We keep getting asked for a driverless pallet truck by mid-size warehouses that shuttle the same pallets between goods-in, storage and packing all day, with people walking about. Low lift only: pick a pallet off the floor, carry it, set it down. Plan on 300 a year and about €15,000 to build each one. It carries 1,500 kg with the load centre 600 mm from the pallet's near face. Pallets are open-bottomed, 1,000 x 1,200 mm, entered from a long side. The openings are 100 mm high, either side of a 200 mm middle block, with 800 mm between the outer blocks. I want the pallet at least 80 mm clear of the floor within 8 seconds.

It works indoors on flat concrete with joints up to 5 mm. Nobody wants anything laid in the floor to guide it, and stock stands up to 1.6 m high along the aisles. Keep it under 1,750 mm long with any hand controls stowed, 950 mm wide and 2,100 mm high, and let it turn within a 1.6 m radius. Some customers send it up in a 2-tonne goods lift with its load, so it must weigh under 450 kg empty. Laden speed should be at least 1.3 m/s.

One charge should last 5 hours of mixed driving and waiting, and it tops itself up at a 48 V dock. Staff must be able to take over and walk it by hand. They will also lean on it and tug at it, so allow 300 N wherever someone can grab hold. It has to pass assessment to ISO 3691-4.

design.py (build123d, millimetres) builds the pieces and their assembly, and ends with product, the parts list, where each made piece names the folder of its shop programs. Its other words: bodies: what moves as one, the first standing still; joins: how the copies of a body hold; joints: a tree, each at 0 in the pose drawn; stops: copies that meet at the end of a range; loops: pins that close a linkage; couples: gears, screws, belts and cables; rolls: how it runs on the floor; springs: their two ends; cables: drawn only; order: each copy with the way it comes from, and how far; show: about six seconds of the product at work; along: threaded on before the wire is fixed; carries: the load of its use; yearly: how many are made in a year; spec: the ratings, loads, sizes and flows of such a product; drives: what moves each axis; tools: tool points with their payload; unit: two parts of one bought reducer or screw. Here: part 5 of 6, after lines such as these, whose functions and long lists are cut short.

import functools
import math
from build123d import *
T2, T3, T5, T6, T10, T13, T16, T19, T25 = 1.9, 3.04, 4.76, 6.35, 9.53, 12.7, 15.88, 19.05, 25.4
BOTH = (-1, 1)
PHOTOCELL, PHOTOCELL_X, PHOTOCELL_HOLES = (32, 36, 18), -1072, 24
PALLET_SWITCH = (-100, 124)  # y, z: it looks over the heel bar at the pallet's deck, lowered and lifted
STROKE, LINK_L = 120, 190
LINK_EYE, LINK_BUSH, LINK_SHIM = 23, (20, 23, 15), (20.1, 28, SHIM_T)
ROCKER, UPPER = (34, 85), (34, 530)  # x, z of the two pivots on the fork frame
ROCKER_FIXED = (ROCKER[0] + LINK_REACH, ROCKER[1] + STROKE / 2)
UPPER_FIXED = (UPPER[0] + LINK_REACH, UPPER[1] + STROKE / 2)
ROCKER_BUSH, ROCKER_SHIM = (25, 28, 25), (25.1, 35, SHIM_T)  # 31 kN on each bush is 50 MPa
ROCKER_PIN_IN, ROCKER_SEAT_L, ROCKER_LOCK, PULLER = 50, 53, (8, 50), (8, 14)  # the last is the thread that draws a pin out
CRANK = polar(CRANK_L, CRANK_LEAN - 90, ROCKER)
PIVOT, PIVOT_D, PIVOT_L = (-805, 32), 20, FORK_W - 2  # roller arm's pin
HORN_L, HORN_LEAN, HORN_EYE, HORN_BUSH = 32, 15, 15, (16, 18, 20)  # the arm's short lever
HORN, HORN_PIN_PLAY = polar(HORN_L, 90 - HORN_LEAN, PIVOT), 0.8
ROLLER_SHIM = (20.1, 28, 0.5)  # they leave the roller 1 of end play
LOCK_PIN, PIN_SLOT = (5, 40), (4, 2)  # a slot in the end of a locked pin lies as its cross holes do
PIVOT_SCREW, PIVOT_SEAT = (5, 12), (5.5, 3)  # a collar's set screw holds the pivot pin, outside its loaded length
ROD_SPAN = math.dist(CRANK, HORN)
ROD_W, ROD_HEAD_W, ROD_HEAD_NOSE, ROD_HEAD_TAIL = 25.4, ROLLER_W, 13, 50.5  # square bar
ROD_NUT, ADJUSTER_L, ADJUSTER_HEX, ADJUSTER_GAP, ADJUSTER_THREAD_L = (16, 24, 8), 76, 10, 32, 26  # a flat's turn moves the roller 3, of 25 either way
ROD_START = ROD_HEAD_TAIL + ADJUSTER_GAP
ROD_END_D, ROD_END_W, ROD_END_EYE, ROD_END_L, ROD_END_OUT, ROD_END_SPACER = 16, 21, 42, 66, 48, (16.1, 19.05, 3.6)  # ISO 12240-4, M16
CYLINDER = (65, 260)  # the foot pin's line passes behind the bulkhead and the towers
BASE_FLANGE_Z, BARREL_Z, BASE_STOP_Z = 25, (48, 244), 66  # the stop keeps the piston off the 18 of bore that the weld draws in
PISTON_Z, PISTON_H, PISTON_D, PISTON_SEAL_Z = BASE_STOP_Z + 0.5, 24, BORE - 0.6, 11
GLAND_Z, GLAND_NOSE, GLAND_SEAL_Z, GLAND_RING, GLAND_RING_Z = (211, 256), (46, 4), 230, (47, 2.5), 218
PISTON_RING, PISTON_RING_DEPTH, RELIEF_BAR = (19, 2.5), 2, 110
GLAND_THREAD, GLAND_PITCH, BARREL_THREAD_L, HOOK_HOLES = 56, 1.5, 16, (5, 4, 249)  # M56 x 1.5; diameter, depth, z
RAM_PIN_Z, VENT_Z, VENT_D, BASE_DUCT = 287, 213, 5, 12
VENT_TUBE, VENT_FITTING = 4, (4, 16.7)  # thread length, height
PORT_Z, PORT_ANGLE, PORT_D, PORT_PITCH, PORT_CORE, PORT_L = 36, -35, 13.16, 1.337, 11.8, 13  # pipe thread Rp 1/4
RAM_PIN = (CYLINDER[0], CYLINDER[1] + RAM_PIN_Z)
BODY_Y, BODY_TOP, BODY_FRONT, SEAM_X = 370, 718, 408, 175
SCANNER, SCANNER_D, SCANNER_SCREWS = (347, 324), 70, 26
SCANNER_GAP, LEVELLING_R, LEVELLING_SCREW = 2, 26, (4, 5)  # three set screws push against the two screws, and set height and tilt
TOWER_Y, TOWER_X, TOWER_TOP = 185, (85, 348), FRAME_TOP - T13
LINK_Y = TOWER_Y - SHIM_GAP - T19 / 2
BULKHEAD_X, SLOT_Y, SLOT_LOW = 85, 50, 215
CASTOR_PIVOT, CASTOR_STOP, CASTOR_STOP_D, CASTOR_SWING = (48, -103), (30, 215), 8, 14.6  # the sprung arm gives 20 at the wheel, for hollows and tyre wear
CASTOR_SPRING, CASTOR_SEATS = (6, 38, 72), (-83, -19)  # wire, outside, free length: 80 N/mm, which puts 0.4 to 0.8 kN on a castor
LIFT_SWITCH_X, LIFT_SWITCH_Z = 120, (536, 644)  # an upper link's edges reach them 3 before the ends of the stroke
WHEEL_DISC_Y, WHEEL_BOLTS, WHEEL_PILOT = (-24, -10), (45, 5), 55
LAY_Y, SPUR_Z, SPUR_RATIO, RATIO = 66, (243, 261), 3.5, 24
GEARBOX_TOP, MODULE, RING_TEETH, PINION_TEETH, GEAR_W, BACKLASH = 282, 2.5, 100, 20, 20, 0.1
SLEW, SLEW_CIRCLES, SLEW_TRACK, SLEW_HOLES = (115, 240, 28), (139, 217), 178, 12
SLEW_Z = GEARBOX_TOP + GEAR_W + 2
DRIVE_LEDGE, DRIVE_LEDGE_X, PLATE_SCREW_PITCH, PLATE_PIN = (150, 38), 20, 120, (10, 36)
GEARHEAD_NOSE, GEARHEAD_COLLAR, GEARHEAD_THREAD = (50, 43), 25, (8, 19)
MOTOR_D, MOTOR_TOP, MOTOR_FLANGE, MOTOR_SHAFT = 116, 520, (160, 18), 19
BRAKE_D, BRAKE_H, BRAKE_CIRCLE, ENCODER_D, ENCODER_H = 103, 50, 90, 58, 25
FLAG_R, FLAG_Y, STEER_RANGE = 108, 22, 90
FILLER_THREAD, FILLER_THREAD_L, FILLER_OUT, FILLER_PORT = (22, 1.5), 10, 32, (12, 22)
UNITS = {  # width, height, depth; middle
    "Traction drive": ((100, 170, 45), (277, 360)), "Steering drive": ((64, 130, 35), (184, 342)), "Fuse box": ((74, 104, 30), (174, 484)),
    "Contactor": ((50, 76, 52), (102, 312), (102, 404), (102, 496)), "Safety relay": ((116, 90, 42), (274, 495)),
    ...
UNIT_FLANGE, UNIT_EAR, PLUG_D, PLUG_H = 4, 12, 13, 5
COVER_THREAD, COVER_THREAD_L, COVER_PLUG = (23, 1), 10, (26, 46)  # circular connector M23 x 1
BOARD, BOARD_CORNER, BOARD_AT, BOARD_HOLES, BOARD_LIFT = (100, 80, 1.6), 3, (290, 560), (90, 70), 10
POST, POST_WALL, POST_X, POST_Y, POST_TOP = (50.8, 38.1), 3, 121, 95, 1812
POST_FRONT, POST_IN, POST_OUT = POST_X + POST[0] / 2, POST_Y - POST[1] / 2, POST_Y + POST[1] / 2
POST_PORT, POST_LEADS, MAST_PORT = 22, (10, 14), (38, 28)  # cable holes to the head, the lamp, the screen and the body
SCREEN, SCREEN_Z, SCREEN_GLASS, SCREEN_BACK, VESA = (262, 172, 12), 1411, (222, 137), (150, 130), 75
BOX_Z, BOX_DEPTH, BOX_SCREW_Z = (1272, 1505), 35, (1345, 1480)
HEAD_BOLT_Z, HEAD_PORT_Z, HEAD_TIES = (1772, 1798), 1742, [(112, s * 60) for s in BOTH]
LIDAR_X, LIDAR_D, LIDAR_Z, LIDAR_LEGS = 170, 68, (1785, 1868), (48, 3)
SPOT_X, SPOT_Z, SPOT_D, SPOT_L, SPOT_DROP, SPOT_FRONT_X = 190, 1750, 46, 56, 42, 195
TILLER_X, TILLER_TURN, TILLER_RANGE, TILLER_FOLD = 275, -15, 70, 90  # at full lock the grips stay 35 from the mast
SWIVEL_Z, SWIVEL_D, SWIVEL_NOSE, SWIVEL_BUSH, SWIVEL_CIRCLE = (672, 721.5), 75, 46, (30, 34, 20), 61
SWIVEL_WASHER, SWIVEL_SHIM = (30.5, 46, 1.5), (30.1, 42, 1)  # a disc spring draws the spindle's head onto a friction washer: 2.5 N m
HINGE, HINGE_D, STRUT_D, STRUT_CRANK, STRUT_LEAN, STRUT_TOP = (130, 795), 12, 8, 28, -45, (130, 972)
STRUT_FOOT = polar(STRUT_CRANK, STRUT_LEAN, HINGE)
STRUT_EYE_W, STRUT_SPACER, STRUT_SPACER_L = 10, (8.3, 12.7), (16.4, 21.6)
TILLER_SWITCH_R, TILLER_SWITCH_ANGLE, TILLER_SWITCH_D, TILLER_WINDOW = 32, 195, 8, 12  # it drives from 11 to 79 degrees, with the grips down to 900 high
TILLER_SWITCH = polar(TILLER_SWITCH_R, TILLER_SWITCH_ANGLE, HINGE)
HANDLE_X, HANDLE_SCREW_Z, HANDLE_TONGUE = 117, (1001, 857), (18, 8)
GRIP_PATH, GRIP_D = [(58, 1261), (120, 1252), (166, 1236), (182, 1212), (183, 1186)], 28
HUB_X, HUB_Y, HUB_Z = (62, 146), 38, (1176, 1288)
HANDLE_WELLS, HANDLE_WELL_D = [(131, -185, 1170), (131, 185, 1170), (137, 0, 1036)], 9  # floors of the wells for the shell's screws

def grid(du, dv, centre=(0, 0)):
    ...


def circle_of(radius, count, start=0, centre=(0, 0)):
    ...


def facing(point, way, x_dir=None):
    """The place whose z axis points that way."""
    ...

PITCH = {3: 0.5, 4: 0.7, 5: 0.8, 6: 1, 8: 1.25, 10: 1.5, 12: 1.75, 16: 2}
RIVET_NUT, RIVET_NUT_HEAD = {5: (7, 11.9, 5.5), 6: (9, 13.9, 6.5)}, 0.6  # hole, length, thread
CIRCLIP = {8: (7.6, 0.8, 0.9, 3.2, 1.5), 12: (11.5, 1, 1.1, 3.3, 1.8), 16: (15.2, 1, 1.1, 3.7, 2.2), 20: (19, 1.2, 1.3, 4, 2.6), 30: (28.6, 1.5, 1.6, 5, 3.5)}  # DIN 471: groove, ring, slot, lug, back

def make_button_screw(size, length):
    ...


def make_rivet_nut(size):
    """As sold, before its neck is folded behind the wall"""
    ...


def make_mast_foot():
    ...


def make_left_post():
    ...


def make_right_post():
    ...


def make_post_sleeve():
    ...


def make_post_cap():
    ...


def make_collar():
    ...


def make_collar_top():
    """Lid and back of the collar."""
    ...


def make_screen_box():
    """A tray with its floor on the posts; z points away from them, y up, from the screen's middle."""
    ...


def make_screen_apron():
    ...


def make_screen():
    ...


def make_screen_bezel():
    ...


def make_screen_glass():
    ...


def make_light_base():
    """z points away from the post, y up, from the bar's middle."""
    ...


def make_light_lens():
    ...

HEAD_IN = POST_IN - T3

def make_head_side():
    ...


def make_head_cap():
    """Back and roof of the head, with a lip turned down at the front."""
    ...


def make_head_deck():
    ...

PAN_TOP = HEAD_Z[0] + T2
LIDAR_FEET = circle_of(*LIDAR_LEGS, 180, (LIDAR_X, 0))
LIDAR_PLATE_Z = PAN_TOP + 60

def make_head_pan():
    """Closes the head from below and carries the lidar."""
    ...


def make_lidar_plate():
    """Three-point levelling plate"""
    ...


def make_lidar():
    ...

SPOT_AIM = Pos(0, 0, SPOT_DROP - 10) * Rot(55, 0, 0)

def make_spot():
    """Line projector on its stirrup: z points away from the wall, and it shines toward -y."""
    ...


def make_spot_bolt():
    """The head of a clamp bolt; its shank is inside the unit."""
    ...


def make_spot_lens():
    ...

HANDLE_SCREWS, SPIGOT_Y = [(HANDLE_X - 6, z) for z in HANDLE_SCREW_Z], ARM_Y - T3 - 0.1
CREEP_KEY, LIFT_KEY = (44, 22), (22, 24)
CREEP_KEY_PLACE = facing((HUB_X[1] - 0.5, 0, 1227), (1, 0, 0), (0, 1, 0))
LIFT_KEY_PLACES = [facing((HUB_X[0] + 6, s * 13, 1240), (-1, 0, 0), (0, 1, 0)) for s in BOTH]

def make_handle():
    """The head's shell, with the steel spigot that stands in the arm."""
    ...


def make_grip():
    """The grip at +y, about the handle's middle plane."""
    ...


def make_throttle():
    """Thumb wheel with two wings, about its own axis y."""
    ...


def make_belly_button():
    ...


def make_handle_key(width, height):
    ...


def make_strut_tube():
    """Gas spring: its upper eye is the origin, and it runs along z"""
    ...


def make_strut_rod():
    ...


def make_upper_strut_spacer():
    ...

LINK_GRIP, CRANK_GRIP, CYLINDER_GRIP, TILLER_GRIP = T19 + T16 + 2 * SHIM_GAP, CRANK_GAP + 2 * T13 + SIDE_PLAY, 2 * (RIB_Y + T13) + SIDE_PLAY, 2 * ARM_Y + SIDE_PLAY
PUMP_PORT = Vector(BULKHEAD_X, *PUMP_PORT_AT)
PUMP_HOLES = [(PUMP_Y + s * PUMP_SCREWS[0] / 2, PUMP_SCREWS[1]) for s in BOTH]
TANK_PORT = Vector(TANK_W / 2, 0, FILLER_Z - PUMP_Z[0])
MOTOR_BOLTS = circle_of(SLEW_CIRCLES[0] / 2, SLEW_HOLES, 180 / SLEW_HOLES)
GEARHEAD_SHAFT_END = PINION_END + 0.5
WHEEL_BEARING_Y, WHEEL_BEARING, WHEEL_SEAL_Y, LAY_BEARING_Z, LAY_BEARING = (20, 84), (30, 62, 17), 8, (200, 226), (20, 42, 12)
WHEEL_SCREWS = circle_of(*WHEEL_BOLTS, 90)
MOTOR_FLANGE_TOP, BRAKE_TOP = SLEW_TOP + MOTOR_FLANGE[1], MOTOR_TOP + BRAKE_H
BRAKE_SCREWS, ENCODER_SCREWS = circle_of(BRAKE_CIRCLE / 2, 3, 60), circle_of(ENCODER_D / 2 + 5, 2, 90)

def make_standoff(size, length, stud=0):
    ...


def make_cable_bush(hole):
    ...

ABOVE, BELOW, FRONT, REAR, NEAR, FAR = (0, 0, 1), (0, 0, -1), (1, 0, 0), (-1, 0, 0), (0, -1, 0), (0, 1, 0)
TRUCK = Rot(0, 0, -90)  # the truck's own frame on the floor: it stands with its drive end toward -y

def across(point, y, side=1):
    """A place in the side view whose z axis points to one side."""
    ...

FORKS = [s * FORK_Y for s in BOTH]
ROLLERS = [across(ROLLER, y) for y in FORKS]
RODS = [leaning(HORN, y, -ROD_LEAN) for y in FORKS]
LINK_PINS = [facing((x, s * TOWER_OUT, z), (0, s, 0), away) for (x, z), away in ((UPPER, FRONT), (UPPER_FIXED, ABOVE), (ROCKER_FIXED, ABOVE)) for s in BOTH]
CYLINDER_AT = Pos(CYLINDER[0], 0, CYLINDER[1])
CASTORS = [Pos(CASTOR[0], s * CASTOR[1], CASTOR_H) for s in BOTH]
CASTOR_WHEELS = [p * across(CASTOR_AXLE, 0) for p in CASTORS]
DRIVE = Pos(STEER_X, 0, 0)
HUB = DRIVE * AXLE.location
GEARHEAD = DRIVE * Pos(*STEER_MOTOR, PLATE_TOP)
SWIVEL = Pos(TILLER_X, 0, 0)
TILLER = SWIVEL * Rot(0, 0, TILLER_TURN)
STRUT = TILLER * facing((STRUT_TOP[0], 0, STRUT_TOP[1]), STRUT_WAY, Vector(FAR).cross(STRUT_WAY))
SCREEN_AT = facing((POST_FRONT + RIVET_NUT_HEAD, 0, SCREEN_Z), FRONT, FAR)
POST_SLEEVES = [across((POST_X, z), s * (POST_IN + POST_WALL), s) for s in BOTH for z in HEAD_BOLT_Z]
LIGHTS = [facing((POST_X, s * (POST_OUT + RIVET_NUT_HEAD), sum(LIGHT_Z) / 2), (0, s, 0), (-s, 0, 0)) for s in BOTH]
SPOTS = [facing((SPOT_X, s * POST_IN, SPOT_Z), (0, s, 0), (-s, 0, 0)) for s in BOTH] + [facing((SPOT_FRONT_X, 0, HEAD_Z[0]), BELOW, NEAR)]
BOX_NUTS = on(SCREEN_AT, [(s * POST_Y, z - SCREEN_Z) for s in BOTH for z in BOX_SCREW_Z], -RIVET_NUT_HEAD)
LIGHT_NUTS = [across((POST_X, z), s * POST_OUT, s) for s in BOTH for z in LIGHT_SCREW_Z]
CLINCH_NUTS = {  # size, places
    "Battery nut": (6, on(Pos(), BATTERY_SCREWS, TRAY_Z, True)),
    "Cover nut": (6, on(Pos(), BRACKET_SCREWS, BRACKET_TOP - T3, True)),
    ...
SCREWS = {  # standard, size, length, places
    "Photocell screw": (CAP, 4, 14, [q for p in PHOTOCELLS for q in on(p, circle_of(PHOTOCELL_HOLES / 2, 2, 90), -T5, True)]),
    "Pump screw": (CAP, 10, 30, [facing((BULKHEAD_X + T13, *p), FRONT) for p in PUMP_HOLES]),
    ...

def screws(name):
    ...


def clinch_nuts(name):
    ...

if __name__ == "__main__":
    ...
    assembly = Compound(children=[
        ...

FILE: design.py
        *[TRUCK * TILLER * across(STRUT_TOP, s * (STRUT_EYE_W / 2 + 0.1), s) * make_upper_strut_spacer() for s in BOTH],  # Upper strut spacer
        TRUCK * STRUT * make_strut_tube(),  # Gas spring tube-1
        TRUCK * STRUT * make_strut_rod(),  # Gas spring rod-1
        TRUCK * TILLER * make_handle(),  # Handle-1
        *screws("Handle screw"),  # Handle screw
        *[TRUCK * TILLER * facing(p, FRONT) * make_button_screw(4, 8) for p in HANDLE_WELLS],  # Handle shell screw
        *[TRUCK * TILLER * Pos(HANDLE_X, 0, 0) * Rot(0, 0, a) * make_grip() for a in (180, 0)],  # Grip
        *[TRUCK * TILLER * Pos(HANDLE_X, s * (GRIP_PATH[0][0] + HUB_Y + 3) / 2, GRIP_PATH[0][1]) * make_throttle() for s in BOTH],  # Throttle
        TRUCK * TILLER * make_belly_button(),  # Belly button-1
        TRUCK * TILLER * CREEP_KEY_PLACE * make_handle_key(*CREEP_KEY),  # Creep key-1
        *[TRUCK * TILLER * p * make_handle_key(*LIFT_KEY) for p in LIFT_KEY_PLACES],  # Lift key

        TRUCK * Pos(0, 0, BODY_TOP) * make_mast_foot(),  # Mast foot-1
        *screws("Mast screw"),  # Mast screw
        TRUCK * Pos(POST_X, -POST_Y, 0) * make_left_post(),  # Left post-1
        TRUCK * Pos(POST_X, POST_Y, 0) * make_right_post(),  # Right post-1
        *[TRUCK * p * make_rivet_nut(6) for p in BOX_NUTS],  # Screen box nut
        *[TRUCK * p * make_rivet_nut(5) for p in LIGHT_NUTS],  # Light nut
        *[TRUCK * Pos(POST_X, s * POST_Y, POST_TOP) * make_post_cap() for s in BOTH],  # Post cap
        TRUCK * make_collar(),  # Collar-1
        TRUCK * make_collar_top(),  # Collar top-1
        *screws("Collar screw"),  # Collar screw
        TRUCK * SCREEN_AT * make_screen_box(),  # Screen box-1
        TRUCK * SCREEN_AT * make_screen_apron(),  # Screen apron-1
        TRUCK * SCREEN_AT * Pos(-POST_Y, 0, T2) * make_cable_bush(POST_LEADS[1]),  # Screen cable bush-1
        *screws("Screen box screw"),  # Screen box screw
        TRUCK * SCREEN_AT * make_screen(),  # Screen-1
        TRUCK * SCREEN_AT * Pos(0, 0, BOX_DEPTH + SCREEN[2] - 1.5) * make_screen_bezel(),  # Screen bezel-1
        TRUCK * SCREEN_AT * Pos(0, 0, BOX_DEPTH + SCREEN[2] - 1.5) * make_screen_glass(),  # Screen glass-1
        *screws("Screen screw"),  # Screen screw
        *[TRUCK * p * make_light_base() for p in LIGHTS],  # Light bar
        *[TRUCK * p * make_light_lens() for p in LIGHTS],  # Light bar lens
        *screws("Light screw"),  # Light screw
        *[TRUCK * Pos(0, s * (POST_IN - T3 / 2), 0) * make_head_side() for s in BOTH],  # Head side
        TRUCK * make_head_cap(),  # Head cap-1
        TRUCK * make_head_deck(),  # Head deck-1
        *clinch_nuts("Head nut"),  # Head nut
        *[TRUCK * p * make_post_sleeve() for p in POST_SLEEVES],  # Post sleeve
        *screws("Head screw"),  # Head screw
        *[TRUCK * across((POST_X, HEAD_PORT_Z), s * HEAD_IN, -s) * make_cable_bush(POST_PORT) for s in BOTH],  # Head cable bush
        TRUCK * make_head_pan(),  # Head pan-1
        *clinch_nuts("Pan nut"),  # Pan nut
        *screws("Pan screw"),  # Pan screw
        *[TRUCK * Pos(*p, PAN_TOP) * make_standoff(4, LIDAR_PLATE_Z - PAN_TOP) for p in LIDAR_FEET],  # Lidar standoff
        *screws("Standoff screw"),  # Standoff screw
        TRUCK * Pos(LIDAR_X, 0, LIDAR_PLATE_Z) * make_lidar_plate(),  # Lidar plate-1
        TRUCK * Pos(LIDAR_X, 0, LIDAR_PLATE_Z + T3) * make_lidar(),  # Lidar-1
        *screws("Lidar screw"),  # Lidar screw
        *[TRUCK * p * make_spot() for p in SPOTS],  # Projector
        *[TRUCK * p * SPOT_AIM * Pos(0, 0, SPOT_L / 2 - 6) * make_spot_lens() for p in SPOTS],  # Projector lens
        *[TRUCK * p * SPOT_AIM * facing((s * (SPOT_D / 2 + 2), 0, 0), (s, 0, 0)) * make_spot_bolt() for p in SPOTS for s in BOTH],  # Projector bolt
        *clinch_nuts("Projector nut"),  # Projector nut
        *screws("Projector screw"),  # Projector screw
        *clinch_nuts("Tie nut"),  # Tie nut
        *screws("Tie screw"),  # Tie screw
    ])


# The product

S235, S355, DC01, C45, CRMO = "mild steel S235", "structural steel S355", "steel DC01", "steel C45", "alloy steel 42CrMo4"
BLACK, ZINC, GROUND = "#1b1b1e paint", "zinc steel", "ground steel"
BRIGHT_SCREWS = ("Scanner screw", "Shell screw", "Handle screw", "Tie screw")


def made(material, finish, *names, **more):
    return {name: {"folder": name.lower().replace(" ", "_"), "material": material, "finish": finish, **more} for name in names}


def bought(what, material, finish, grams, **more):
    return {"bought": what, "material": material, "finish": finish, "grams": grams, **more}


def xyz(point):
    return [round(v, 3) + 0.0 for v in (point.position if isinstance(point, Location) else point)]


def stood(point):
    """A point or a way of the truck's own frame, as the truck stands."""
    return xyz(TRUCK * (point if isinstance(point, Location) else Pos(*point)))


def thread(size, start, end, pitch=None, male=False):
    return {"male": male, "d": size, "pitch": pitch or PITCH[size], "from": xyz(start), "to": xyz(end)}


def threads(size, points, way, depth):
    return [thread(size, p, Vector(p) + Vector(way) * depth) for p in points]


def stud(size, pitch, start, end):
    return [thread(size, (0, 0, start), (0, 0, end), pitch, True)]


def panel_nut(size, pitch, flats, high, grams):
    return bought(f"thin panel nut M{size}x{pitch}, hexagon {flats}, {high} thick, brass", "brass", "nickel", grams, threads=[thread(size, (0, 0, 0), (0, 0, high), pitch)])


def rivet_nut(size, grams):
    _, length, threaded = RIVET_NUT[size]
    return bought(f"blind rivet nut M{size}, reduced head, sheet 0.5-3, steel", "zinc steel", ZINC, grams, threads=threads(size, [(0, 0, -length)], ABOVE, threaded))


def bush(size, grams):
    return bought("wrapped composite bush {} x {} x {}".format(*size), "mild steel strip with sintered bronze and PTFE lining", "tin-plated steel", grams)


def circlip(size, grams):
    groove, ring, slot = CIRCLIP[size][:3]
    return bought(f"shaft circlip DIN 471 {size} x {ring}, groove {groove} x {slot}", "spring steel", "blackened steel", grams, flexible=True)


def shim(size, grams):
    return bought("shim ring {:.0f} x {} x {}, steel, DIN 988".format(*size), "spring steel", "steel", grams)


def spring_pin(size, grams):
    return bought("slotted spring pin ISO 8752 {} x {}, heavy duty".format(*size), "spring steel", "blackened steel", grams)


CASTOR_UNIT = "spring-loaded swivel castor, top plate 100 x 90, 75 x 40 polyurethane, 300 kg, travel 20 on a spring {} x {} x {}".format(*CASTOR_SPRING)
ROLLER_UNIT = "polyurethane load roller 75 x 93, for two 6204 bearings, 930 kg"
ROD_END_UNIT = "heavy-duty rod end M16, male, right-hand, bore 16, lined with PTFE fabric, 56 kN"  # like the bushes, it needs no grease
PUMP_UNIT = "hydraulic power unit 48 V 0.8 kW, 0.75 ml a turn, with thermal switch, check valve, relief valve set to 11 MPa, 24 V lowering valve with flow control, and 1 l tank"
SLEWING_UNIT = "bolted crossed roller bearing 115 x 240 x 28, static 135 kN, plain holes"
STEERING_UNIT = "servo motor 48 V 400 W, 3000 rpm, with absolute safety encoder (PL d) and planetary gearbox 40:1 with a long bearing nose, 6 kN radial"
GEARBOX_UNIT = "drive wheel gearbox 24:1, spur and spiral bevel, 350 N m, oil-filled"
WHEEL_UNIT = "polyurethane drive wheel 230 x 75, five holes, 1000 kg"
MOTOR_UNIT = "servo motor 48 V 1.5 kW, 3000 rpm, 4.8 N m, peak 14 N m, with through shaft"
BRAKE_UNIT = "spring-applied brake 12 N m, 24 V, bore 19, 103 x 49.8, flange, with release screws"  # 2.5 kN at the tyre, 13 % of the laden weight
STOP_UNIT = "emergency stop button 22 mm with a 40 mm head, two low NC contacts, 3 A"
START_UNIT = "flush push button 22 mm, one NO contact, 3 A"
KEY_UNIT = "key switch 22 mm for off, manual and automatic: a supply contact 60 V 10 A, and a contact for each mode"
STRUT_UNIT = "gas spring with eyes 8/18, stroke 60, length 205, 550 N"
HANDLE_UNIT = "tiller head 24 V with CAN, on a steel spigot: two throttles, lift, lower and creep keys, horn, and belly button with two safety contacts"
SCREEN_UNIT = "touch screen 10.1 inch, 24 V 12 W, Ethernet"
LIGHT_UNIT = "red LED warning lamp 24 V 6 W, 322 x 36"
CLIP_UNIT = "rubber-lined retaining clip DIN 3016 for a bundle of 18, band 12 wide, M5"
SPOT_UNIT = "red LED warning line projector 24 V 6 W on a stirrup"

PIECES = {
    **made(S355, BLACK, "Base plate", "Bulkhead", "Foot lug", "Mast plate", "Side web", "Castor plate", "Drive ledge", "Eye gusset", "Eye plate"),
    **made(S355, BLACK, "Fork", "Fork tip", "Tip shelf", "Stiffener", "Rocker lug", "Link lug", "Pocket rib", "Pin stop", "Inner shank", "Outer shank", "Heel rib"),
    **made(S355, BLACK, "Tiller foot", "Foot end", "Swivel stop", "Tiller cheek"),
    **made(S355, BLACK, "Rocker shaft", "Rocker arm", "Crank", "Upper link", "Arm cheek", "Arm web", "Cylinder base", "Drive plate", "Bridge", "Mast foot"),
    **made(S355, BLACK, "Tower", threads=[thread(12, (LIFT_SWITCH_X, -T16 / 2, z), (LIFT_SWITCH_X, T16 / 2, z), 1) for z in LIFT_SWITCH_Z]),
    **made(S355, BLACK, "Heel wall", threads=[thread(12, (0, *PALLET_SWITCH), (-T10, *PALLET_SWITCH), 1)]),
    **made(S355, BLACK, "Tiller lug", threads=[thread(TILLER_SWITCH_D, (TILLER_SWITCH[0], -T5 / 2, TILLER_SWITCH[1]), (TILLER_SWITCH[0], T5 / 2, TILLER_SWITCH[1]), 1)]),
    **made(S355, BLACK, "Push rod", threads=threads(ROD_END_D, [(ROD_SPAN - ROD_END_OUT, 0, 0)], REAR, 38) + threads(ROD_END_D, [(ROD_START, 0, 0)], FRONT, ADJUSTER_THREAD_L)),
    **made(S355, BLACK, "Rod head", threads=threads(ROD_END_D, [(ROD_HEAD_TAIL, 0, 0)], REAR, ADJUSTER_THREAD_L)),
    **made(S355, BLACK, "Cylinder barrel", threads=[thread(GLAND_THREAD, (0, 0, BARREL_Z[1] - BARREL_THREAD_L), (0, 0, BARREL_Z[1]), GLAND_PITCH)]),
    **made(S235, BLACK, "Battery tray", "Bumper carrier", "Shell", "Skirt", "Skirt bracket", "Corner pod", "Pod front", "Pod lid", "Cover shoe", "Deck", "Tiller front", "Left post", "Right post", "Post cap", "Head side", "Head cap", "Head deck"),
    **made(DC01, BLACK, "Rear panel", "Hatch", "Socket panel", "Tiller back", "Collar", "Collar top", "Screen box", "Screen apron", "Head pan"),
    **made(S235, ZINC, "Cover bracket", "Steering flag", "Cable bracket", "Pivot collar", "Lidar plate", "Roller spacer", "Rod end spacer", "Post sleeve", "Swivel housing"),
    **made(CRMO, GROUND, "Rocker pin", "Link pin", "Crank pin", "Cylinder pin", "Horn pin", "Pivot pin", "Roller axle"),  # the bar is bought quenched and tempered
    **made(C45, ZINC, "Hinge pin", "Strut pin", "Spindle"),
    **made(C45, "chrome", "Ram", threads=stud(16, 2, PISTON_Z + PISTON_H - 22, PISTON_Z + PISTON_H - 4)),
    **made("ductile iron", "cast iron", "Gland", threads=stud(GLAND_THREAD, GLAND_PITCH, BARREL_Z[1] - 15, BARREL_Z[1] - 3)),
    **made("ductile iron", "cast iron", "Piston", threads=[thread(16, (0, 0, 0), (0, 0, PISTON_H - PISTON_RING_DEPTH))]),
    **made(CRMO, "blackened steel", "Ring gear", "Steering pinion"),
    **made("aluminium 5052-H32", "aluminium", "Electrics plate"),
    **made("ABS", "#b3b0aa paint", "Cover"),
    **made("copper", "silver", "Charging bar", "Contact sleeve"),
    **made("phenolic laminate", "black plastic", "Insulator"),
    **made("acetal (POM)", "black plastic", "Lower strut spacer", "Upper strut spacer"),
    **made("FR4", "green plastic", "Output board"),
    **made(S355, BLACK, "Heel bar"),

    **{name: {"bought": f"{standard} M{size}x{length}"} | ({"finish": ZINC} if name in BRIGHT_SCREWS else {}) for name, (standard, size, length, _) in SCREWS.items()},
    **{name: {"bought": f"CLINCH M{size}"} for name, (size, _) in CLINCH_NUTS.items()},
    "Screen box nut": rivet_nut(6, 3.4), "Light nut": rivet_nut(5, 1.6),
    "Insulator stud": {"bought": "STUD M5x15"},
    "Insulator nut": {"bought": "ISO7040 M5"},
    "Pivot set screw": {"bought": "ISO4026 M{}x{}".format(*PIVOT_SCREW)},
    "Pinion washer": bought("large or penny washer ISO7093 M8, 24 x 2, zinc steel", "mild steel", ZINC, 6.2),
    "Terminal washer": bought("conical spring washer DIN 6796 M5, 11 x 1.2, pressed flat", "spring steel", ZINC, 0.7),
    "Cable lug": bought("bare ring terminal 16 mm2, M5", "copper, tinned", "tin", 4.9),
    "Friction washer": bought("friction washer {} x {} x {}, dry brake lining".format(*SWIVEL_WASHER), "phenolic laminate", "black linings", 2.5),
    "Swivel spring": bought("disc spring for bearings 46.5 x 30.5 x 0.6, 153 N", "spring steel", "blackened steel", 4.6, flexible=True),
    "Rod nut": {"bought": "ISO4035 M16"}, "Adjuster nut": {"bought": "ISO4035 M16"},
    "Left-hand nut": bought("thin nut M16 with left-hand thread, hexagon 24, 8 thick", "steel", ZINC, 19, threads=threads(ROD_END_D, [(0, 0, 0)], ABOVE, ROD_NUT[2])),
    "Adjuster": bought("turnbuckle stud M16 x 76, left-hand and right-hand, hexagon 24, grade 10.9", CRMO, ZINC, 135,
                       threads=[t for s in BOTH for t in stud(ROD_END_D, PITCH[ROD_END_D], s * ADJUSTER_L / 2, s * ADJUSTER_HEX / 2)]),
    "Keeper": bought("axle holder DIN 15058 20 x 5", "mild steel", ZINC, 42),
    "Levelling screw": {"bought": "ISO4026 M{}x{}".format(*LEVELLING_SCREW)},
    "Cable clip": bought(CLIP_UNIT, "zinc steel", ZINC, 7.3), "Cable clip liner": bought(CLIP_UNIT, "rubber", "black rubber", 1.9, flexible=True),
    "Roller bearing inner": {"bought": "BEARING 6204"},
    "Roller bearing outer": {"bought": "BEARING 6204"},
    "Gland O-ring": {"bought": "ORING {}x{}".format(*GLAND_RING)},
    "Piston O-ring": {"bought": "ORING {}x{}".format(*PISTON_RING)},
    "Rod seal": bought("hydraulic rod seal 35 x 45 x 7, U-cup", "rubber NBR", "blue rubber", 5),
    "Wiper": bought("rod wiper 35 x 45 x 5", "rubber NBR", "blue rubber", 3),
    "Piston seal": bought("hydraulic piston seal 50 x 40 x 7, polyurethane U-cup, 400 bar", "rubber PU", "blue rubber", 5),
    "Wear ring": bought("slit piston guide ring 50 x 45 x 5.6, ISO 10766", "bronze-filled PTFE", "brown plastic", 6),
    "Vent fitting": bought("push-in pneumatic fitting M5, 4 mm tube, straight, 10 bar", "brass", "nickel", 7.6, threads=stud(VENT_D, PITCH[VENT_D], -VENT_FITTING[0], 0)),
    "Link bush": bush(LINK_BUSH, 16) | {"bought": "flanged composite bush 20 x 23 x 16.5, flange 30"},
    "Rocker bush": bush(ROCKER_BUSH, 23), "Arm bush": bush(LINK_BUSH, 11), "Rod bush": bush(HORN_BUSH, 8), "Swivel bush": bush(SWIVEL_BUSH, 30),
    "Link circlip": circlip(20, 1.3), "Cylinder circlip": circlip(20, 1.3), "Crank circlip": circlip(16, 0.7), "Spindle circlip": circlip(30, 3.3), "Hinge circlip": circlip(12, 0.5), "Strut circlip": circlip(8, 0.2),
    "Rocker lock pin": spring_pin(ROCKER_LOCK, 12), "Drive plate pin": spring_pin(PLATE_PIN, 13), "Axle lock pin": spring_pin(LOCK_PIN, 4),
    "Head cable bush": bought("push-in cable bush for a 22 hole", "PA6", "black plastic", 1), "Tiller cable bush": bought("push-in cable bush for a 16 hole", "PA6", "black plastic", 0.7),
    "Screen cable bush": bought("push-in cable bush for a 14 hole", "PA6", "black plastic", 0.6),
    "Tower cable bush": bought("push-in cable bush for an oval hole 110 x 40", "PA6", "black plastic", 4), "Mast cable bush": bought("push-in cable bush for an oval hole 38 x 28", "PA6", "black plastic", 1.5),
    "Roller shim": shim(ROLLER_SHIM, 1.2), "Link shim": shim(LINK_SHIM, 4.7), "Rocker shim": shim(ROCKER_SHIM, 7.4), "Swivel shim": shim(SWIVEL_SHIM, 5.3),
    "Cover spacer": bought("aluminium round spacer M6 x 15, plain, outside 12", "aluminium", "aluminium", 3.3),
    "Switch nut": panel_nut(12, 1, 17, 4, 4), "Tiller switch nut": panel_nut(TILLER_SWITCH_D, 1, 13, 3, 2), "Aerial nut": panel_nut(12, 1, 17, 4, 4), "Socket nut": panel_nut(16, 1, 19, 2.5, 2), "Network socket nut": panel_nut(22, 1, 25, 3, 4), "Button nut": panel_nut(22, 1.5, 27, 3, 7),
    "Board standoff": bought("brass board pillar M4 x 10 with a stud", "brass", "nickel", 3.5, threads=stud(4, 0.7, -8, 0) + threads(4, [(0, 0, BOARD_LIFT)], BELOW, 8)),
    "Lidar standoff": bought("brass pillar M4 x 60, tapped at both ends", "brass", "nickel", 19, threads=threads(4, [(0, 0, 0), (0, 0, 50)], ABOVE, 10)),
    "Lifting eye": bought("high-tensile eye bolt M10, grade 8, 400 kg at any angle", "alloy steel", "chrome", 110, threads=stud(10, 1.5, -17, 0)),
    "Safety edge": bought("pressure-sensitive safety edge 35 x 32, self-adhesive, with 8k2 end resistor", "rubber EPDM", "black rubber", 1100),
    "Castor top": bought(CASTOR_UNIT, "mild steel", ZINC, 480), "Castor fork": bought(CASTOR_UNIT, "mild steel", ZINC, 620),
    "Castor arm": bought(CASTOR_UNIT, "mild steel", ZINC, 290), "Castor spring": bought(CASTOR_UNIT, "spring steel", "blue paint", 155),
    "Castor wheel": bought(CASTOR_UNIT, "cast iron", "cast iron", 650), "Castor tread": bought(CASTOR_UNIT, "polyurethane", "#a5281e plastic", 80),
    "Roller core": bought(ROLLER_UNIT, "mild steel", "steel", 690), "Roller tread": bought(ROLLER_UNIT, "polyurethane", "#a5281e plastic", 150),
    "Rod end": bought(ROD_END_UNIT, CRMO, ZINC, 150, threads=stud(16, 2, -ROD_END_L, -26)), "Rod end ball": bought(ROD_END_UNIT, "bearing steel", "chrome", 53),
    "Elbow": bought("hydraulic elbow with an R 1/4 taper stud and a hose union, 31 MPa", "mild steel", ZINC, 85, threads=stud(PORT_D, PORT_PITCH, -10, 0)),
    "Valve block": bought(PUMP_UNIT, "aluminium", "aluminium", 2100, threads=threads(10, [(BULKHEAD_X, *p) for p in PUMP_HOLES], REAR, 18) + [thread(PORT_D, PUMP_PORT, PUMP_PORT - (PORT_L, 0, 0), PORT_PITCH)]),
    "Pump motor": bought(PUMP_UNIT, "steel", BLACK, 3200), "Oil tank": bought(PUMP_UNIT, "HDPE", "white plastic", 1000, threads=[thread(FILLER_THREAD[0], TANK_PORT, TANK_PORT - (FILLER_THREAD_L, 0, 0), FILLER_THREAD[1])]),
    "Filler": bought("elbow filler neck M22 x 1.5, with a 10 micron breather cap and a push-in port for 4 mm tube", "PA6", "black plastic", 25, threads=stud(*FILLER_THREAD, -FILLER_THREAD_L, 0)),
    "Slewing ring outer": bought(SLEWING_UNIT, "bearing steel", GROUND, 3970), "Slewing ring inner": bought(SLEWING_UNIT, "bearing steel", GROUND, 2830),
    "Steering gearhead": bought(STEERING_UNIT, "steel", "aluminium", 2500), "Steering motor": bought(STEERING_UNIT, "aluminium", BLACK, 1400),
    "Gearhead shaft": bought(STEERING_UNIT, "steel", GROUND, 360, threads=threads(GEARHEAD_THREAD[0], [(0, 0, GEARHEAD_SHAFT_END)], ABOVE, GEARHEAD_THREAD[1])),
    "Steering switch": bought("flat fail-safe inductive switch 24 V, 30 x 13 x 10, range 5 mm, two outputs", "PBT", "black plastic", 15),
    "Gear case": bought(GEARBOX_UNIT, "cast iron", "dark grey paint", 11500, threads=threads(8, [(*p, GEARBOX_TOP) for p in MOTOR_BOLTS], BELOW, 18)),
    "Input pinion": bought(GEARBOX_UNIT, "steel 16MnCr5", GROUND, 210), "Layshaft": bought(GEARBOX_UNIT, "steel 16MnCr5", GROUND, 1300),
    "Layshaft bearing": bought(GEARBOX_UNIT, "bearing steel", GROUND, 90), "Wheel bearing": bought(GEARBOX_UNIT, "bearing steel", GROUND, 230), "Wheel seal": bought(GEARBOX_UNIT, "rubber NBR", "black rubber", 20),
    "Wheel shaft": bought(GEARBOX_UNIT, "steel 16MnCr5", GROUND, 3200, threads=threads(10, [(*p, WHEEL_DISC_Y[1]) for p in WHEEL_SCREWS], ABOVE, 14)),
    "Wheel rim": bought(WHEEL_UNIT, "cast iron", "cast iron", 5000), "Drive tyre": bought(WHEEL_UNIT, "polyurethane", "#a5281e plastic", 1350),
    "Traction stator": bought(MOTOR_UNIT, "aluminium and electrical steel", BLACK, 7000, threads=threads(5, [(*p, MOTOR_TOP) for p in BRAKE_SCREWS], BELOW, 14)), "Traction rotor": bought(MOTOR_UNIT, "steel", "steel", 3300),
    "Brake": bought(BRAKE_UNIT, "mild steel", ZINC, 1790, threads=threads(4, [(*p, BRAKE_H) for p in ENCODER_SCREWS], BELOW, 10)), "Brake disc": bought(BRAKE_UNIT, "steel hub, aluminium disc with linings", "black linings", 144),
    "Encoder": bought("safety encoder 58 mm, PL d, blind hollow shaft 19, 24 V", "aluminium", "aluminium", 260),
    "Battery": bought("lithium iron phosphate battery 48 V 30 Ah, 90 A for 30 s, with plug-in poles, internal fuse, management board, protection, thermistors and CAN", "steel", "#2a2d33 paint", 15000),
    "Traction drive": bought("servo drive 48 V 40 A, peak 110 A, with 24 V logic supply, CAN and safe torque off", "aluminium", "black anodised", 950),
    "Steering drive": bought("servo drive 48 V 12 A, peak 35 A, with 24 V logic supply, CAN and safe torque off", "aluminium", "black anodised", 380),
    "Fuse box": bought("covered fuse box 80 V, one feed on a 150 A bus bar and five ways: fuses of 100 A, 60 A, 25 A, 10 A and 5 A", "PA6", "red plastic", 300),
    "Drive fuse box": bought("covered fuse box 80 V, three feeds on a 150 A bus bar and three ways: slow fuses of 80 A, 30 A and 20 A", "PA6", "red plastic", 170),
    "Minus bar": bought("covered copper bus bar 80 V 150 A, nine terminals for 16 mm2", "PA6", "black plastic", 190),
    "Precharge relay": bought("precharge module 60 V: relay with a 24 V coil, and a 22 ohm 25 W resistor in series", "aluminium", "black anodised", 80),
    "Pilot relay": bought("coupling relay, coil 48 V 10 mA, one changeover contact 24 V, insulated for 4 kV", "PA6", "grey plastic", 45),
    "Cover socket": bought("distributor with a hybrid socket M23: two poles 60 V 16 A, a shielded USB quad and 15 signal poles", "PA6", "grey plastic", 110,
                           threads=stud(*COVER_THREAD, *(UNIT_FLANGE + UNITS["Cover socket"][0][2] + z for z in (COVER_THREAD_L, 0)))),
    "Cover plug": bought("hybrid cable plug M23: two poles 60 V 16 A, a shielded USB quad and 15 signal poles", "zinc", "nickel", 85, threads=[thread(COVER_THREAD[0], (0, 0, 0), (0, 0, COVER_THREAD_L), COVER_THREAD[1])]),
    "Cover junction": bought("potted junction box 70 x 56 x 22, eight cable entries", "ABS", "black plastic", 100),
    "Contactor": bought("sealed contactor 48 V 125 A, coil 24 V, with mirror contact", "PA6", "black plastic", 430),
    "Safety relay": bought("two-channel safety controller 24 V, PL d, with two-pole outputs of 2 A, and safe speed, direction and angle from two encoders, whose signals it passes on", "PA6", "yellow plastic", 480),
    "Computer": bought("fanless navigation computer 24 V 25 W, with Ethernet, USB, CAN, Wi-Fi, inputs and four relay outputs", "aluminium", "blue anodised", 1100),
    "Converter": bought("isolated DC converter 48 V to 24 V, 12.5 A", "aluminium", "aluminium", 700),
    "Sounder": bought("voice sounder 24 V 3 W", "ABS", "black plastic", 130),
    "Proximity switch": bought("inductive proximity switch M12 x 1, 24 V, range 4 mm, with plug", "brass", "nickel", 18, threads=stud(12, 1, 0, 32)),
    "Tiller switch": bought("fail-safe inductive switch M8 x 1, flush, 24 V, range 1.5 mm, two outputs, with plug", "brass", "nickel", 9, threads=stud(TILLER_SWITCH_D, 1, 0, 32)),
    "Pallet switch": bought("diffuse photoelectric sensor M12 x 1, 24 V, range 100 mm, with plug", "brass", "nickel", 18, threads=stud(12, 1, 0, 32)),
    "Photocell": bought("diffuse photoelectric sensor 24 V", "PBT", "black plastic", 35, threads=threads(4, [(*p, 0) for p in circle_of(PHOTOCELL_HOLES / 2, 2, 90)], ABOVE, 10)),
    "Obstacle scanner": bought("safety laser scanner 270 degrees, IEC 61496 type 3, PL d, protective field 3 m, switched field sets, two tested outputs (OSSD), 24 V 4 W", "PC", "black plastic", 380, threads=threads(5, [(*p, 0) for p in circle_of(SCANNER_SCREWS / 2, 2)], BELOW, 10)),
    "Lidar": bought("navigation lidar 40 m, 24 V 8 W, Ethernet", "aluminium", "black plastic", 420, threads=threads(4, [(*p, 0) for p in circle_of(22, 2, 90)], ABOVE, 10)),
    "Depth camera": bought("depth camera 90 x 24, USB 5 V 3 W", "aluminium", "black plastic", 90),
    "Light ring": bought("white LED ring 203, 24 V 4 W, self-adhesive", "PC", "white plastic", 25),
    "Charge socket": bought("touch-proof panel socket M16, two poles 48 V 20 A and two pilot contacts", "PA6", "black plastic", 15, threads=stud(16, 1, -22, 0)),
    "Network socket": bought("panel socket M22, RJ45", "PA6", "dark grey plastic", 20, threads=stud(22, 1, -22, 0)),
    "USB socket": bought("panel socket M16, USB", "PA6", "black plastic", 12, threads=stud(16, 1, -22, 0)),
    "Aerial": bought("Wi-Fi puck aerial, stud M12", "ABS", "black plastic", 30, threads=stud(12, 1, -12, 0)),
    "Stop button": bought(STOP_UNIT, "PA6", "#d98a3a plastic", 14, threads=stud(22, 1.5, -13, 0)), "Stop button head": bought(STOP_UNIT, "PA6", "red plastic", 14),
    "Start button": bought(START_UNIT, "PA6", "black plastic", 16, threads=stud(22, 1.5, -13, 0)),
    "Key switch": bought(KEY_UNIT, "PA6", "black plastic", 30, threads=stud(22, 1.5, -13, 0)), "Key": bought(KEY_UNIT, "brass", "black plastic", 12),
    **{f"{name} contacts": bought(unit, "PA6", "grey plastic", 28) for name, unit in (("Stop", STOP_UNIT), ("Start", START_UNIT), ("Key", KEY_UNIT))},
    "Magnet ring": bought("magnetic code ring 30 x 41 x 8", "ferrite", "black plastic", 22),
    "Angle reader": bought("absolute magnetic angle sensor 24 V", "PBT", "black plastic", 20),
    "Gas spring tube": bought(STRUT_UNIT, "mild steel", "black paint", 85), "Gas spring rod": bought(STRUT_UNIT, "steel C35", "chrome", 50),
    "Handle": bought(HANDLE_UNIT, "PA6-GF30", "#1d1d20 plastic", 1750, threads=[t for s in BOTH for t in threads(6, [(x, s * SPIGOT_Y, z) for x, z in HANDLE_SCREWS], (0, -s, 0), HANDLE_TONGUE[1])]),
    "Grip": bought(HANDLE_UNIT, "PA6-GF30", "#5b5856 plastic", 110), "Throttle": bought(HANDLE_UNIT, "PA6-GF30", "#1d1d20 plastic", 25), "Belly button": bought(HANDLE_UNIT, "PA6", "#e5402c plastic", 40),
    "Creep key": bought(HANDLE_UNIT, "PA6", "#f0b53c plastic", 3), "Lift key": bought(HANDLE_UNIT, "PA6", "grey plastic", 2), "Handle shell screw": bought(HANDLE_UNIT, "mild steel", ZINC, 1),
    "Screen": bought(SCREEN_UNIT, "aluminium", "#77736f paint", 1200, threads=threads(4, [(*p, T2) for p in grid(VESA, VESA)], ABOVE, 10)),
    "Screen bezel": bought(SCREEN_UNIT, "glass", "black plastic", 50), "Screen glass": bought(SCREEN_UNIT, "glass", "#bcd3d8 plastic", 110),
    "Light bar": bought(LIGHT_UNIT, "aluminium", "black anodised", 110), "Light bar lens": bought(LIGHT_UNIT, "PC", "#ff3a24 plastic", 90),
    "Projector": bought(SPOT_UNIT, "aluminium", BLACK, 190), "Projector lens": bought(SPOT_UNIT, "PC", "#ff3a24 plastic", 15), "Projector bolt": bought(SPOT_UNIT, "mild steel", ZINC, 8),
}


def each(count, *names):
    """All copies of these pieces."""
    return [f"{name}-{k + 1}" for name in names for k in range(count)]


def nth(k, *names):
    return [f"{name}-{k}" for name in names]


def pair(k, *names):
    """The two copies on side k, of pieces that have four."""
    return nth(2 * k - 1, *names) + nth(2 * k, *names)


def all_screws(*names):
    return [copy for name in names for copy in each(len(SCREWS[name][3]), name)]


def joined(how, copies, others):
    """Each copy to the other at its place in the list; a shorter list serves several copies in turn."""
    return [[copy, others[k * len(others) // len(copies)], how] for k, copy in enumerate(copies)]


SIDES, POSTS = (1, 2), nth(1, "Left post", "Right post")
HANDLE_PARTS = nth(1, "Handle", "Belly button", "Creep key") + each(2, "Grip", "Throttle", "Lift key") + each(3, "Handle shell screw")
GEARBOX_PARTS = nth(1, "Gear case", "Wheel seal") + each(2, "Layshaft bearing", "Wheel bearing")

BODIES = {
    "frame": ["Base plate-1"],
    "drive head": GEARBOX_PARTS + nth(1, "Slewing ring inner", "Ring gear", "Steering flag", "Cable bracket", "Cable clip", "Cable clip liner", "Clip screw", "Traction stator", "Brake", "Encoder")
    + all_screws("Flag screw", "Motor screw", "Brake screw", "Encoder screw"),
    "steering shaft": nth(1, "Gearhead shaft", "Steering pinion", "Pinion washer", "Pinion screw"),
    "wheel": nth(1, "Wheel shaft", "Wheel rim", "Drive tyre") + all_screws("Wheel screw"),
    "layshaft": ["Layshaft-1"],
    "motor shaft": nth(1, "Traction rotor", "Input pinion", "Brake disc"),
    "cylinder": nth(1, "Cylinder base", "Cylinder barrel", "Gland", "Gland O-ring", "Rod seal", "Wiper", "Elbow", "Vent fitting"),
    "ram": nth(1, "Ram", "Piston", "Piston seal", "Wear ring", "Piston O-ring"),
    "forks": nth(1, "Heel wall", "Heel rib", "Heel bar", "Pallet switch", "Switch nut") + nth(2, "Cylinder pin", "Pin stop", "Cylinder circlip") + each(4, "Stiffener", "Keeper screw") + all_screws("Photocell screw")
    + each(2, "Fork", "Fork tip", "Tip shelf", "Rocker lug", "Link lug", "Pocket rib", "Inner shank", "Outer shank", "Photocell", "Rocker bush", "Link pin", "Keeper", "Link shim", "Link circlip")
    + each(2, "Pivot pin", "Pivot collar", "Pivot set screw"),
    "rocker": ["Rocker shaft-1"] + each(2, "Rocker arm", "Rocker pin", "Rocker shim", "Rocker lock pin", "Crank pin", "Crank circlip", "Rod end ball") + each(4, "Crank", "Rod end spacer") + pair(3, "Link bush"),
    **{f"upper link {k}": nth(k, "Upper link", "Link bush") + nth(k + 2, "Link bush") for k in SIDES},
    **{f"push rod {k}": nth(k, "Push rod", "Rod head", "Rod end", "Rod nut", "Adjuster", "Adjuster nut", "Left-hand nut") + pair(k, "Rod bush") for k in SIDES},
    **{f"roller arm {k}": nth(k, "Arm web", "Horn pin", "Roller axle", "Roller spacer") + pair(k, "Arm cheek", "Arm bush", "Axle lock pin", "Roller bearing inner", "Roller shim") for k in SIDES},
    **{f"roller {k}": nth(k, "Roller core", "Roller tread") + pair(k, "Roller bearing outer") for k in SIDES},
    **{f"castor fork {k}": nth(k, "Castor fork", "Castor spring") for k in SIDES},
    **{f"castor arm {k}": nth(k, "Castor arm") for k in SIDES},
    **{f"castor wheel {k}": nth(k, "Castor wheel", "Castor tread") for k in SIDES},
    "tiller foot": nth(1, "Spindle", "Swivel spring", "Swivel shim", "Spindle circlip", "Magnet ring", "Tiller foot", "Foot end", "Swivel stop", "Tiller cable bush", "Strut pin", "Strut circlip", "Tiller switch", "Tiller switch nut")
    + each(2, "Tiller lug", "Lower strut spacer") + all_screws("Tiller foot screw") + ["Tie screw-4"],
    "tiller arm": each(2, "Tiller cheek", "Upper strut spacer") + nth(1, "Tiller front", "Tiller back", "Hinge pin", "Hinge circlip") + nth(2, "Strut pin", "Strut circlip") + HANDLE_PARTS + all_screws("Handle screw"),
    "strut tube": ["Gas spring tube-1"],
    "strut rod": ["Gas spring rod-1"],
}

# The screws of the drive unit, pivots, keepers, scanners, castors, mast and tiller, the piston and the gland are set with thread locker, and the fittings with sealant; no join says so
JOINS = [
    *joined("weld", each(2, "Tower", "Side web", "Foot lug") + nth(1, "Bulkhead", "Bumper carrier"), ["Base plate-1"]),
    *(j for name in ("Side web", "Castor plate", "Drive ledge", "Eye gusset") for j in joined("weld", each(2, name), each(2, "Tower"))),
    *joined("weld", each(2, "Tower", "Foot lug") + ["Mast plate-1"], ["Bulkhead-1"]),
    *joined("weld", each(2, "Tower"), ["Mast plate-1"]),
    *joined("weld", each(2, "Eye plate"), each(2, "Eye gusset")),
    *joined("weld", nth(2, "Tower", "Side web"), ["Battery tray-1"]),
    *joined("weld", each(2, "Fork", "Rocker lug", "Link lug", "Pocket rib", "Inner shank", "Outer shank") + nth(1, "Heel rib", "Heel bar"), ["Heel wall-1"]),
    *joined("weld", each(2, "Inner shank"), ["Heel rib-1"]),
    *joined("weld", each(2, "Fork", "Inner shank", "Outer shank"), ["Heel bar-1"]),
    *joined("weld", each(2, "Pin stop"), nth(1, "Foot lug", "Pocket rib")),
    *joined("weld", each(4, "Stiffener"), each(2, "Fork")),
    *(j for name in ("Outer shank", "Fork tip") for j in joined("weld", each(2, name), each(2, "Fork"))),
    *joined("weld", each(2, "Tip shelf"), each(2, "Fork tip")),
    *joined("weld", each(2, "Rocker lug"), ["Stiffener-1", "Stiffener-4"]),
    *joined("weld", each(2, "Rocker arm") + each(4, "Crank"), ["Rocker shaft-1"]),
    *joined("weld", each(4, "Arm cheek"), each(2, "Arm web")),
    *joined("weld", each(2, "Rear panel") + ["Socket panel-1"], ["Shell-1"]),
    *joined("weld", each(2, "Corner pod", "Pod front", "Pod lid", "Skirt bracket") + each(4, "Cover shoe"), ["Skirt-1"]),
    *(j for name in ("Corner pod", "Pod front") for j in joined("weld", each(2, "Pod lid"), each(2, name))),
    *joined("weld", POSTS, ["Mast foot-1"]),
    *joined("weld", each(2, "Post cap"), POSTS),
    *(j for name in ("Head cap-1", "Head deck-1") for j in joined("weld", each(2, "Head side"), [name])),
    *(j for name in ("Tiller front-1", "Tiller back-1") for j in joined("weld", each(2, "Tiller cheek"), [name])),
    *joined("weld", each(2, "Tiller lug") + nth(1, "Foot end", "Swivel stop"), ["Tiller foot-1"]),
    *joined("weld", nth(1, "Cylinder base", "Collar top", "Screen apron"), nth(1, "Cylinder barrel", "Collar", "Screen box")),
    *joined("press", each(2, "Rocker bush"), each(2, "Rocker lug")),
    *joined("press", each(6, "Link bush"), each(2, "Upper link") * 2 + each(2, "Rocker arm")),
    *joined("press", each(4, "Arm bush"), each(4, "Arm cheek")),
    *joined("press", each(4, "Rod bush"), each(2, "Rod head")),
    *joined("press", each(2, "Swivel bush"), ["Swivel housing-1"]),
    *joined("press", each(4, "Roller bearing outer"), each(2, "Roller core")),
    *joined("press", each(2, "Rocker lock pin"), each(2, "Rocker pin")),
    *joined("press", each(2, "Drive plate pin"), each(2, "Drive ledge")),
    *joined("press", each(4, "Axle lock pin"), each(2, "Roller axle")),
    ["Wiper-1", "Gland-1", "press"],
    *joined("snap", nth(1, "Rod seal", "Gland O-ring", "Piston seal", "Wear ring"), nth(1, "Gland", "Piston")),
    *joined("press", each(2, "Head cable bush", "Tower cable bush", "Mast cable bush"), each(2, "Head side", "Tower") + nth(1, "Mast plate") * 2),
    *joined("press", each(2, "Battery nut", "Cover nut"), nth(1, "Battery tray") * 2 + each(2, "Cover bracket")),
    *joined("press", each(4, "Head nut", "Projector nut"), each(2, "Head side") * 2),
    *joined("press", each(4, "Pan nut") + pair(3, "Projector nut"), ["Head pan-1"]),
    *joined("press", each(4, "Insulator stud"), ["Skirt-1"]),
    *joined("press", each(3, "Tie nut"), nth(1, "Socket panel", "Head deck", "Head deck")),
    *joined("crimp", each(4, "Screen box nut", "Light nut"), POSTS * 2),
    *joined("press", nth(1, "Tiller cable bush", "Screen cable bush"), nth(1, "Tiller foot", "Screen box")),
    *joined("press", each(4, "Hatch nut"), ["Shell-1"]),
    *joined("press", each(2, "Crank pin", "Strut pin") + ["Hinge pin-1"], ["Crank-1", "Crank-4", *nth(1, "Tiller lug", "Tiller cheek", "Tiller cheek")]),
    *(j for name, count in (("Link", 6), ("Crank", 2), ("Cylinder", 2), ("Strut", 2), ("Hinge", 1)) for j in joined("snap", each(count, f"{name} circlip"), each(count, f"{name} pin"))),
    ["Spindle circlip-1", "Spindle-1", "snap"],
    *joined("glue", each(2, "Cover bracket") + nth(1, "Light ring", "Depth camera", "Cover junction"), ["Cover-1"]),
    *joined("glue", nth(1, "Safety edge", "Magnet ring"), nth(1, "Bumper carrier", "Spindle")),
]


def way_of(place):
    return xyz(Plane(place).z_dir)


def joint(name, on_body, moves, place, kind="hinge", **more):
    """A joint along or about the z axis of a place."""
    return {"name": name, "type": kind, "on": on_body, "moves": moves, "at": stood(place), "axis": stood(way_of(place)), **more}


def loop(first, second, place):
    return {"between": [first, second], "at": stood(place), "axis": stood(way_of(place))}


JOINTS = [
    joint("steering", "frame", "drive head", DRIVE * Pos(0, 0, SLEW_Z + SLEW[2] / 2), range=[-STEER_RANGE, STEER_RANGE]),
    joint("steering pinion", "frame", "steering shaft", GEARHEAD),
    joint("traction", "drive head", "wheel", HUB * Pos(0, 0, WHEEL_BEARING_Y[0])),
    joint("layshaft", "drive head", "layshaft", DRIVE * Pos(0, LAY_Y, LAY_BEARING_Z[1])),
    joint("traction motor", "drive head", "motor shaft", DRIVE * Pos(0, 0, MOTOR_FLANGE_TOP)),
    joint("cylinder foot", "frame", "cylinder", across(CYLINDER, 0)),
    joint("lift", "cylinder", "ram", CYLINDER_AT * Pos(0, 0, GLAND_SEAL_Z), "slide", range=[0, STROKE]),
    joint("ram pin", "ram", "forks", across(RAM_PIN, 0)),
    joint("rocker", "forks", "rocker", across(ROCKER, 0)),
    *(joint(f"upper link {k}", "forks", f"upper link {k}", across(UPPER, s * LINK_Y)) for k, s in zip(SIDES, BOTH)),
    *(joint(f"crank pin {k}", "rocker", f"push rod {k}", across(CRANK, y)) for k, y in zip(SIDES, FORKS)),
    *(joint(f"roller arm {k}", "forks", f"roller arm {k}", across(PIVOT, y)) for k, y in zip(SIDES, FORKS)),
    *(joint(f"roller {k}", f"roller arm {k}", f"roller {k}", p) for k, p in zip(SIDES, ROLLERS)),
    *(joint(f"castor swivel {k}", "frame", f"castor fork {k}", p * Pos(0, 0, -15)) for k, p in zip(SIDES, CASTORS)),
    *(joint(f"castor springing {k}", f"castor fork {k}", f"castor arm {k}", p * across(CASTOR_PIVOT, 0), range=[0, CASTOR_SWING]) for k, p in zip(SIDES, CASTORS)),
    *(joint(f"castor wheel {k}", f"castor arm {k}", f"castor wheel {k}", p) for k, p in zip(SIDES, CASTOR_WHEELS)),
    joint("tiller swivel", "frame", "tiller foot", SWIVEL * Pos(0, 0, TOWER_TOP), range=[-TILLER_RANGE - TILLER_TURN, TILLER_RANGE - TILLER_TURN], holds_by=["Swivel spring-1", "Swivel housing-1"]),
    joint("tiller", "tiller foot", "tiller arm", TILLER * across(HINGE, 0), range=[0, TILLER_FOLD], holds_by="hand"),  # let go, it is pushed upright by the gas spring
    joint("strut eye", "tiller arm", "strut tube", TILLER * across(STRUT_TOP, 0)),
    joint("strut", "strut tube", "strut rod", STRUT * Pos(0, 0, 100), "slide"),
]

LOOPS = [
    loop("rocker", "frame", across(ROCKER_FIXED, -LINK_Y)),
    *(loop(f"upper link {k}", "frame", across(UPPER_FIXED, s * LINK_Y)) for k, s in zip(SIDES, BOTH)),
    *(loop(f"push rod {k}", f"roller arm {k}", across(HORN, y)) for k, y in zip(SIDES, FORKS)),
    loop("strut rod", "tiller foot", TILLER * across(STRUT_FOOT, 0)),
]


def put(copies, way=None, travel=30):
    return {"put": copies} | ({"from": stood(way), "travel": travel} if way else {})


def led_in(copies, *moves):
    """Straight moves, from the copies' place outward."""
    return {"put": copies, "path": [stood(move) for move in moves]}


def along_axis(name, places, travel, numbers=None, sign=1):
    """Steps that bring copies in along the z axes of their places; those that come the same way share a step."""
    ways = {}
    for k in numbers or range(1, len(places) + 1):
        ways.setdefault(tuple(sign * v + 0.0 for v in way_of(places[k - 1])), []).append(f"{name}-{k}")
    return [put(copies, way, travel) for way, copies in ways.items()]


def screw_in(name, numbers=None):
    return along_axis(name, SCREWS[name][3], SCREWS[name][2] + 2, numbers)


def clinch(name, numbers=None):
    return along_axis(name, CLINCH_NUTS[name][1], 4, numbers)


def from_outside(name, travel, numbers=SIDES):
    return [put(nth(k, name), way, travel) for k, way in zip(numbers, (NEAR, FAR))]


def group(name, *steps):
    return {"group": name, "steps": list(steps)}


def pinned(name, places, size, grip, numbers=None):
    """A headed pin, then its circlip from the other side."""
    return along_axis(f"{name} pin", places, grip + 8, numbers) + along_axis(f"{name} circlip", places, 8, numbers, -1)


def link_pinned(numbers):
    """The pin is pushed in by hand; then its keeper, and from the other side a shim and the circlip."""
    return [*along_axis("Link pin", LINK_PINS, LINK_GRIP + 8, numbers), put([f"Keeper-{k}" for k in numbers], -Plane(LINK_PINS[numbers[0] - 1]).x_dir, 6),
            *screw_in("Keeper screw", [2 * k - j for k in numbers for j in (1, 0)]), *(step for name in ("Link shim", "Link circlip") for step in along_axis(name, LINK_PINS, 8, numbers, -1))]


def projector(k):
    return nth(k, "Projector", "Projector lens") + pair(k, "Projector bolt")


def leg_steps(k):
    """Roller, arm and push rod of one fork."""
    along, (near, far) = Plane(RODS[k - 1]).x_dir, (2 * k - 1, 2 * k)
    return [
        group(f"roller {k}", put(nth(k, "Roller core", "Roller tread")), put(nth(near, "Roller bearing inner", "Roller bearing outer"), NEAR, 16), put(nth(k, "Roller spacer"), FAR, 85),
              put(nth(far, "Roller bearing inner", "Roller bearing outer"), FAR, 16), *from_outside("Roller shim", 5, (near, far))),
        group(f"rod end {k}", put(nth(k, "Rod end", "Rod end ball")), put(nth(k, "Rod nut"), -along, 40)),
        group(f"adjuster {k}", put(nth(k, "Adjuster")), put(nth(k, "Adjuster nut"), along, 35), put(nth(k, "Left-hand nut"), -along, 35)),
        group(f"push rod {k}", put(nth(k, "Push rod")), put([f"@adjuster {k}"], -along), put(nth(k, "Rod head"), -along), *from_outside("Rod bush", 22, (near, far)), put([f"@rod end {k}"], along)),
        group(f"leg {k}", put(nth(k, "Arm web")), *from_outside("Arm cheek", 20, (near, far)), *from_outside("Arm bush", 18, (near, far)), put([f"@roller {k}"], REAR, 80), put(nth(k, "Roller axle"), FAR, 135),
              put(pair(k, "Axle lock pin"), ABOVE, 45), put([f"@push rod {k}"], FRONT, 60), put(nth(k, "Horn pin"), NEAR, 135)),
    ]


TILLER_FRONT = Plane(TILLER).x_dir
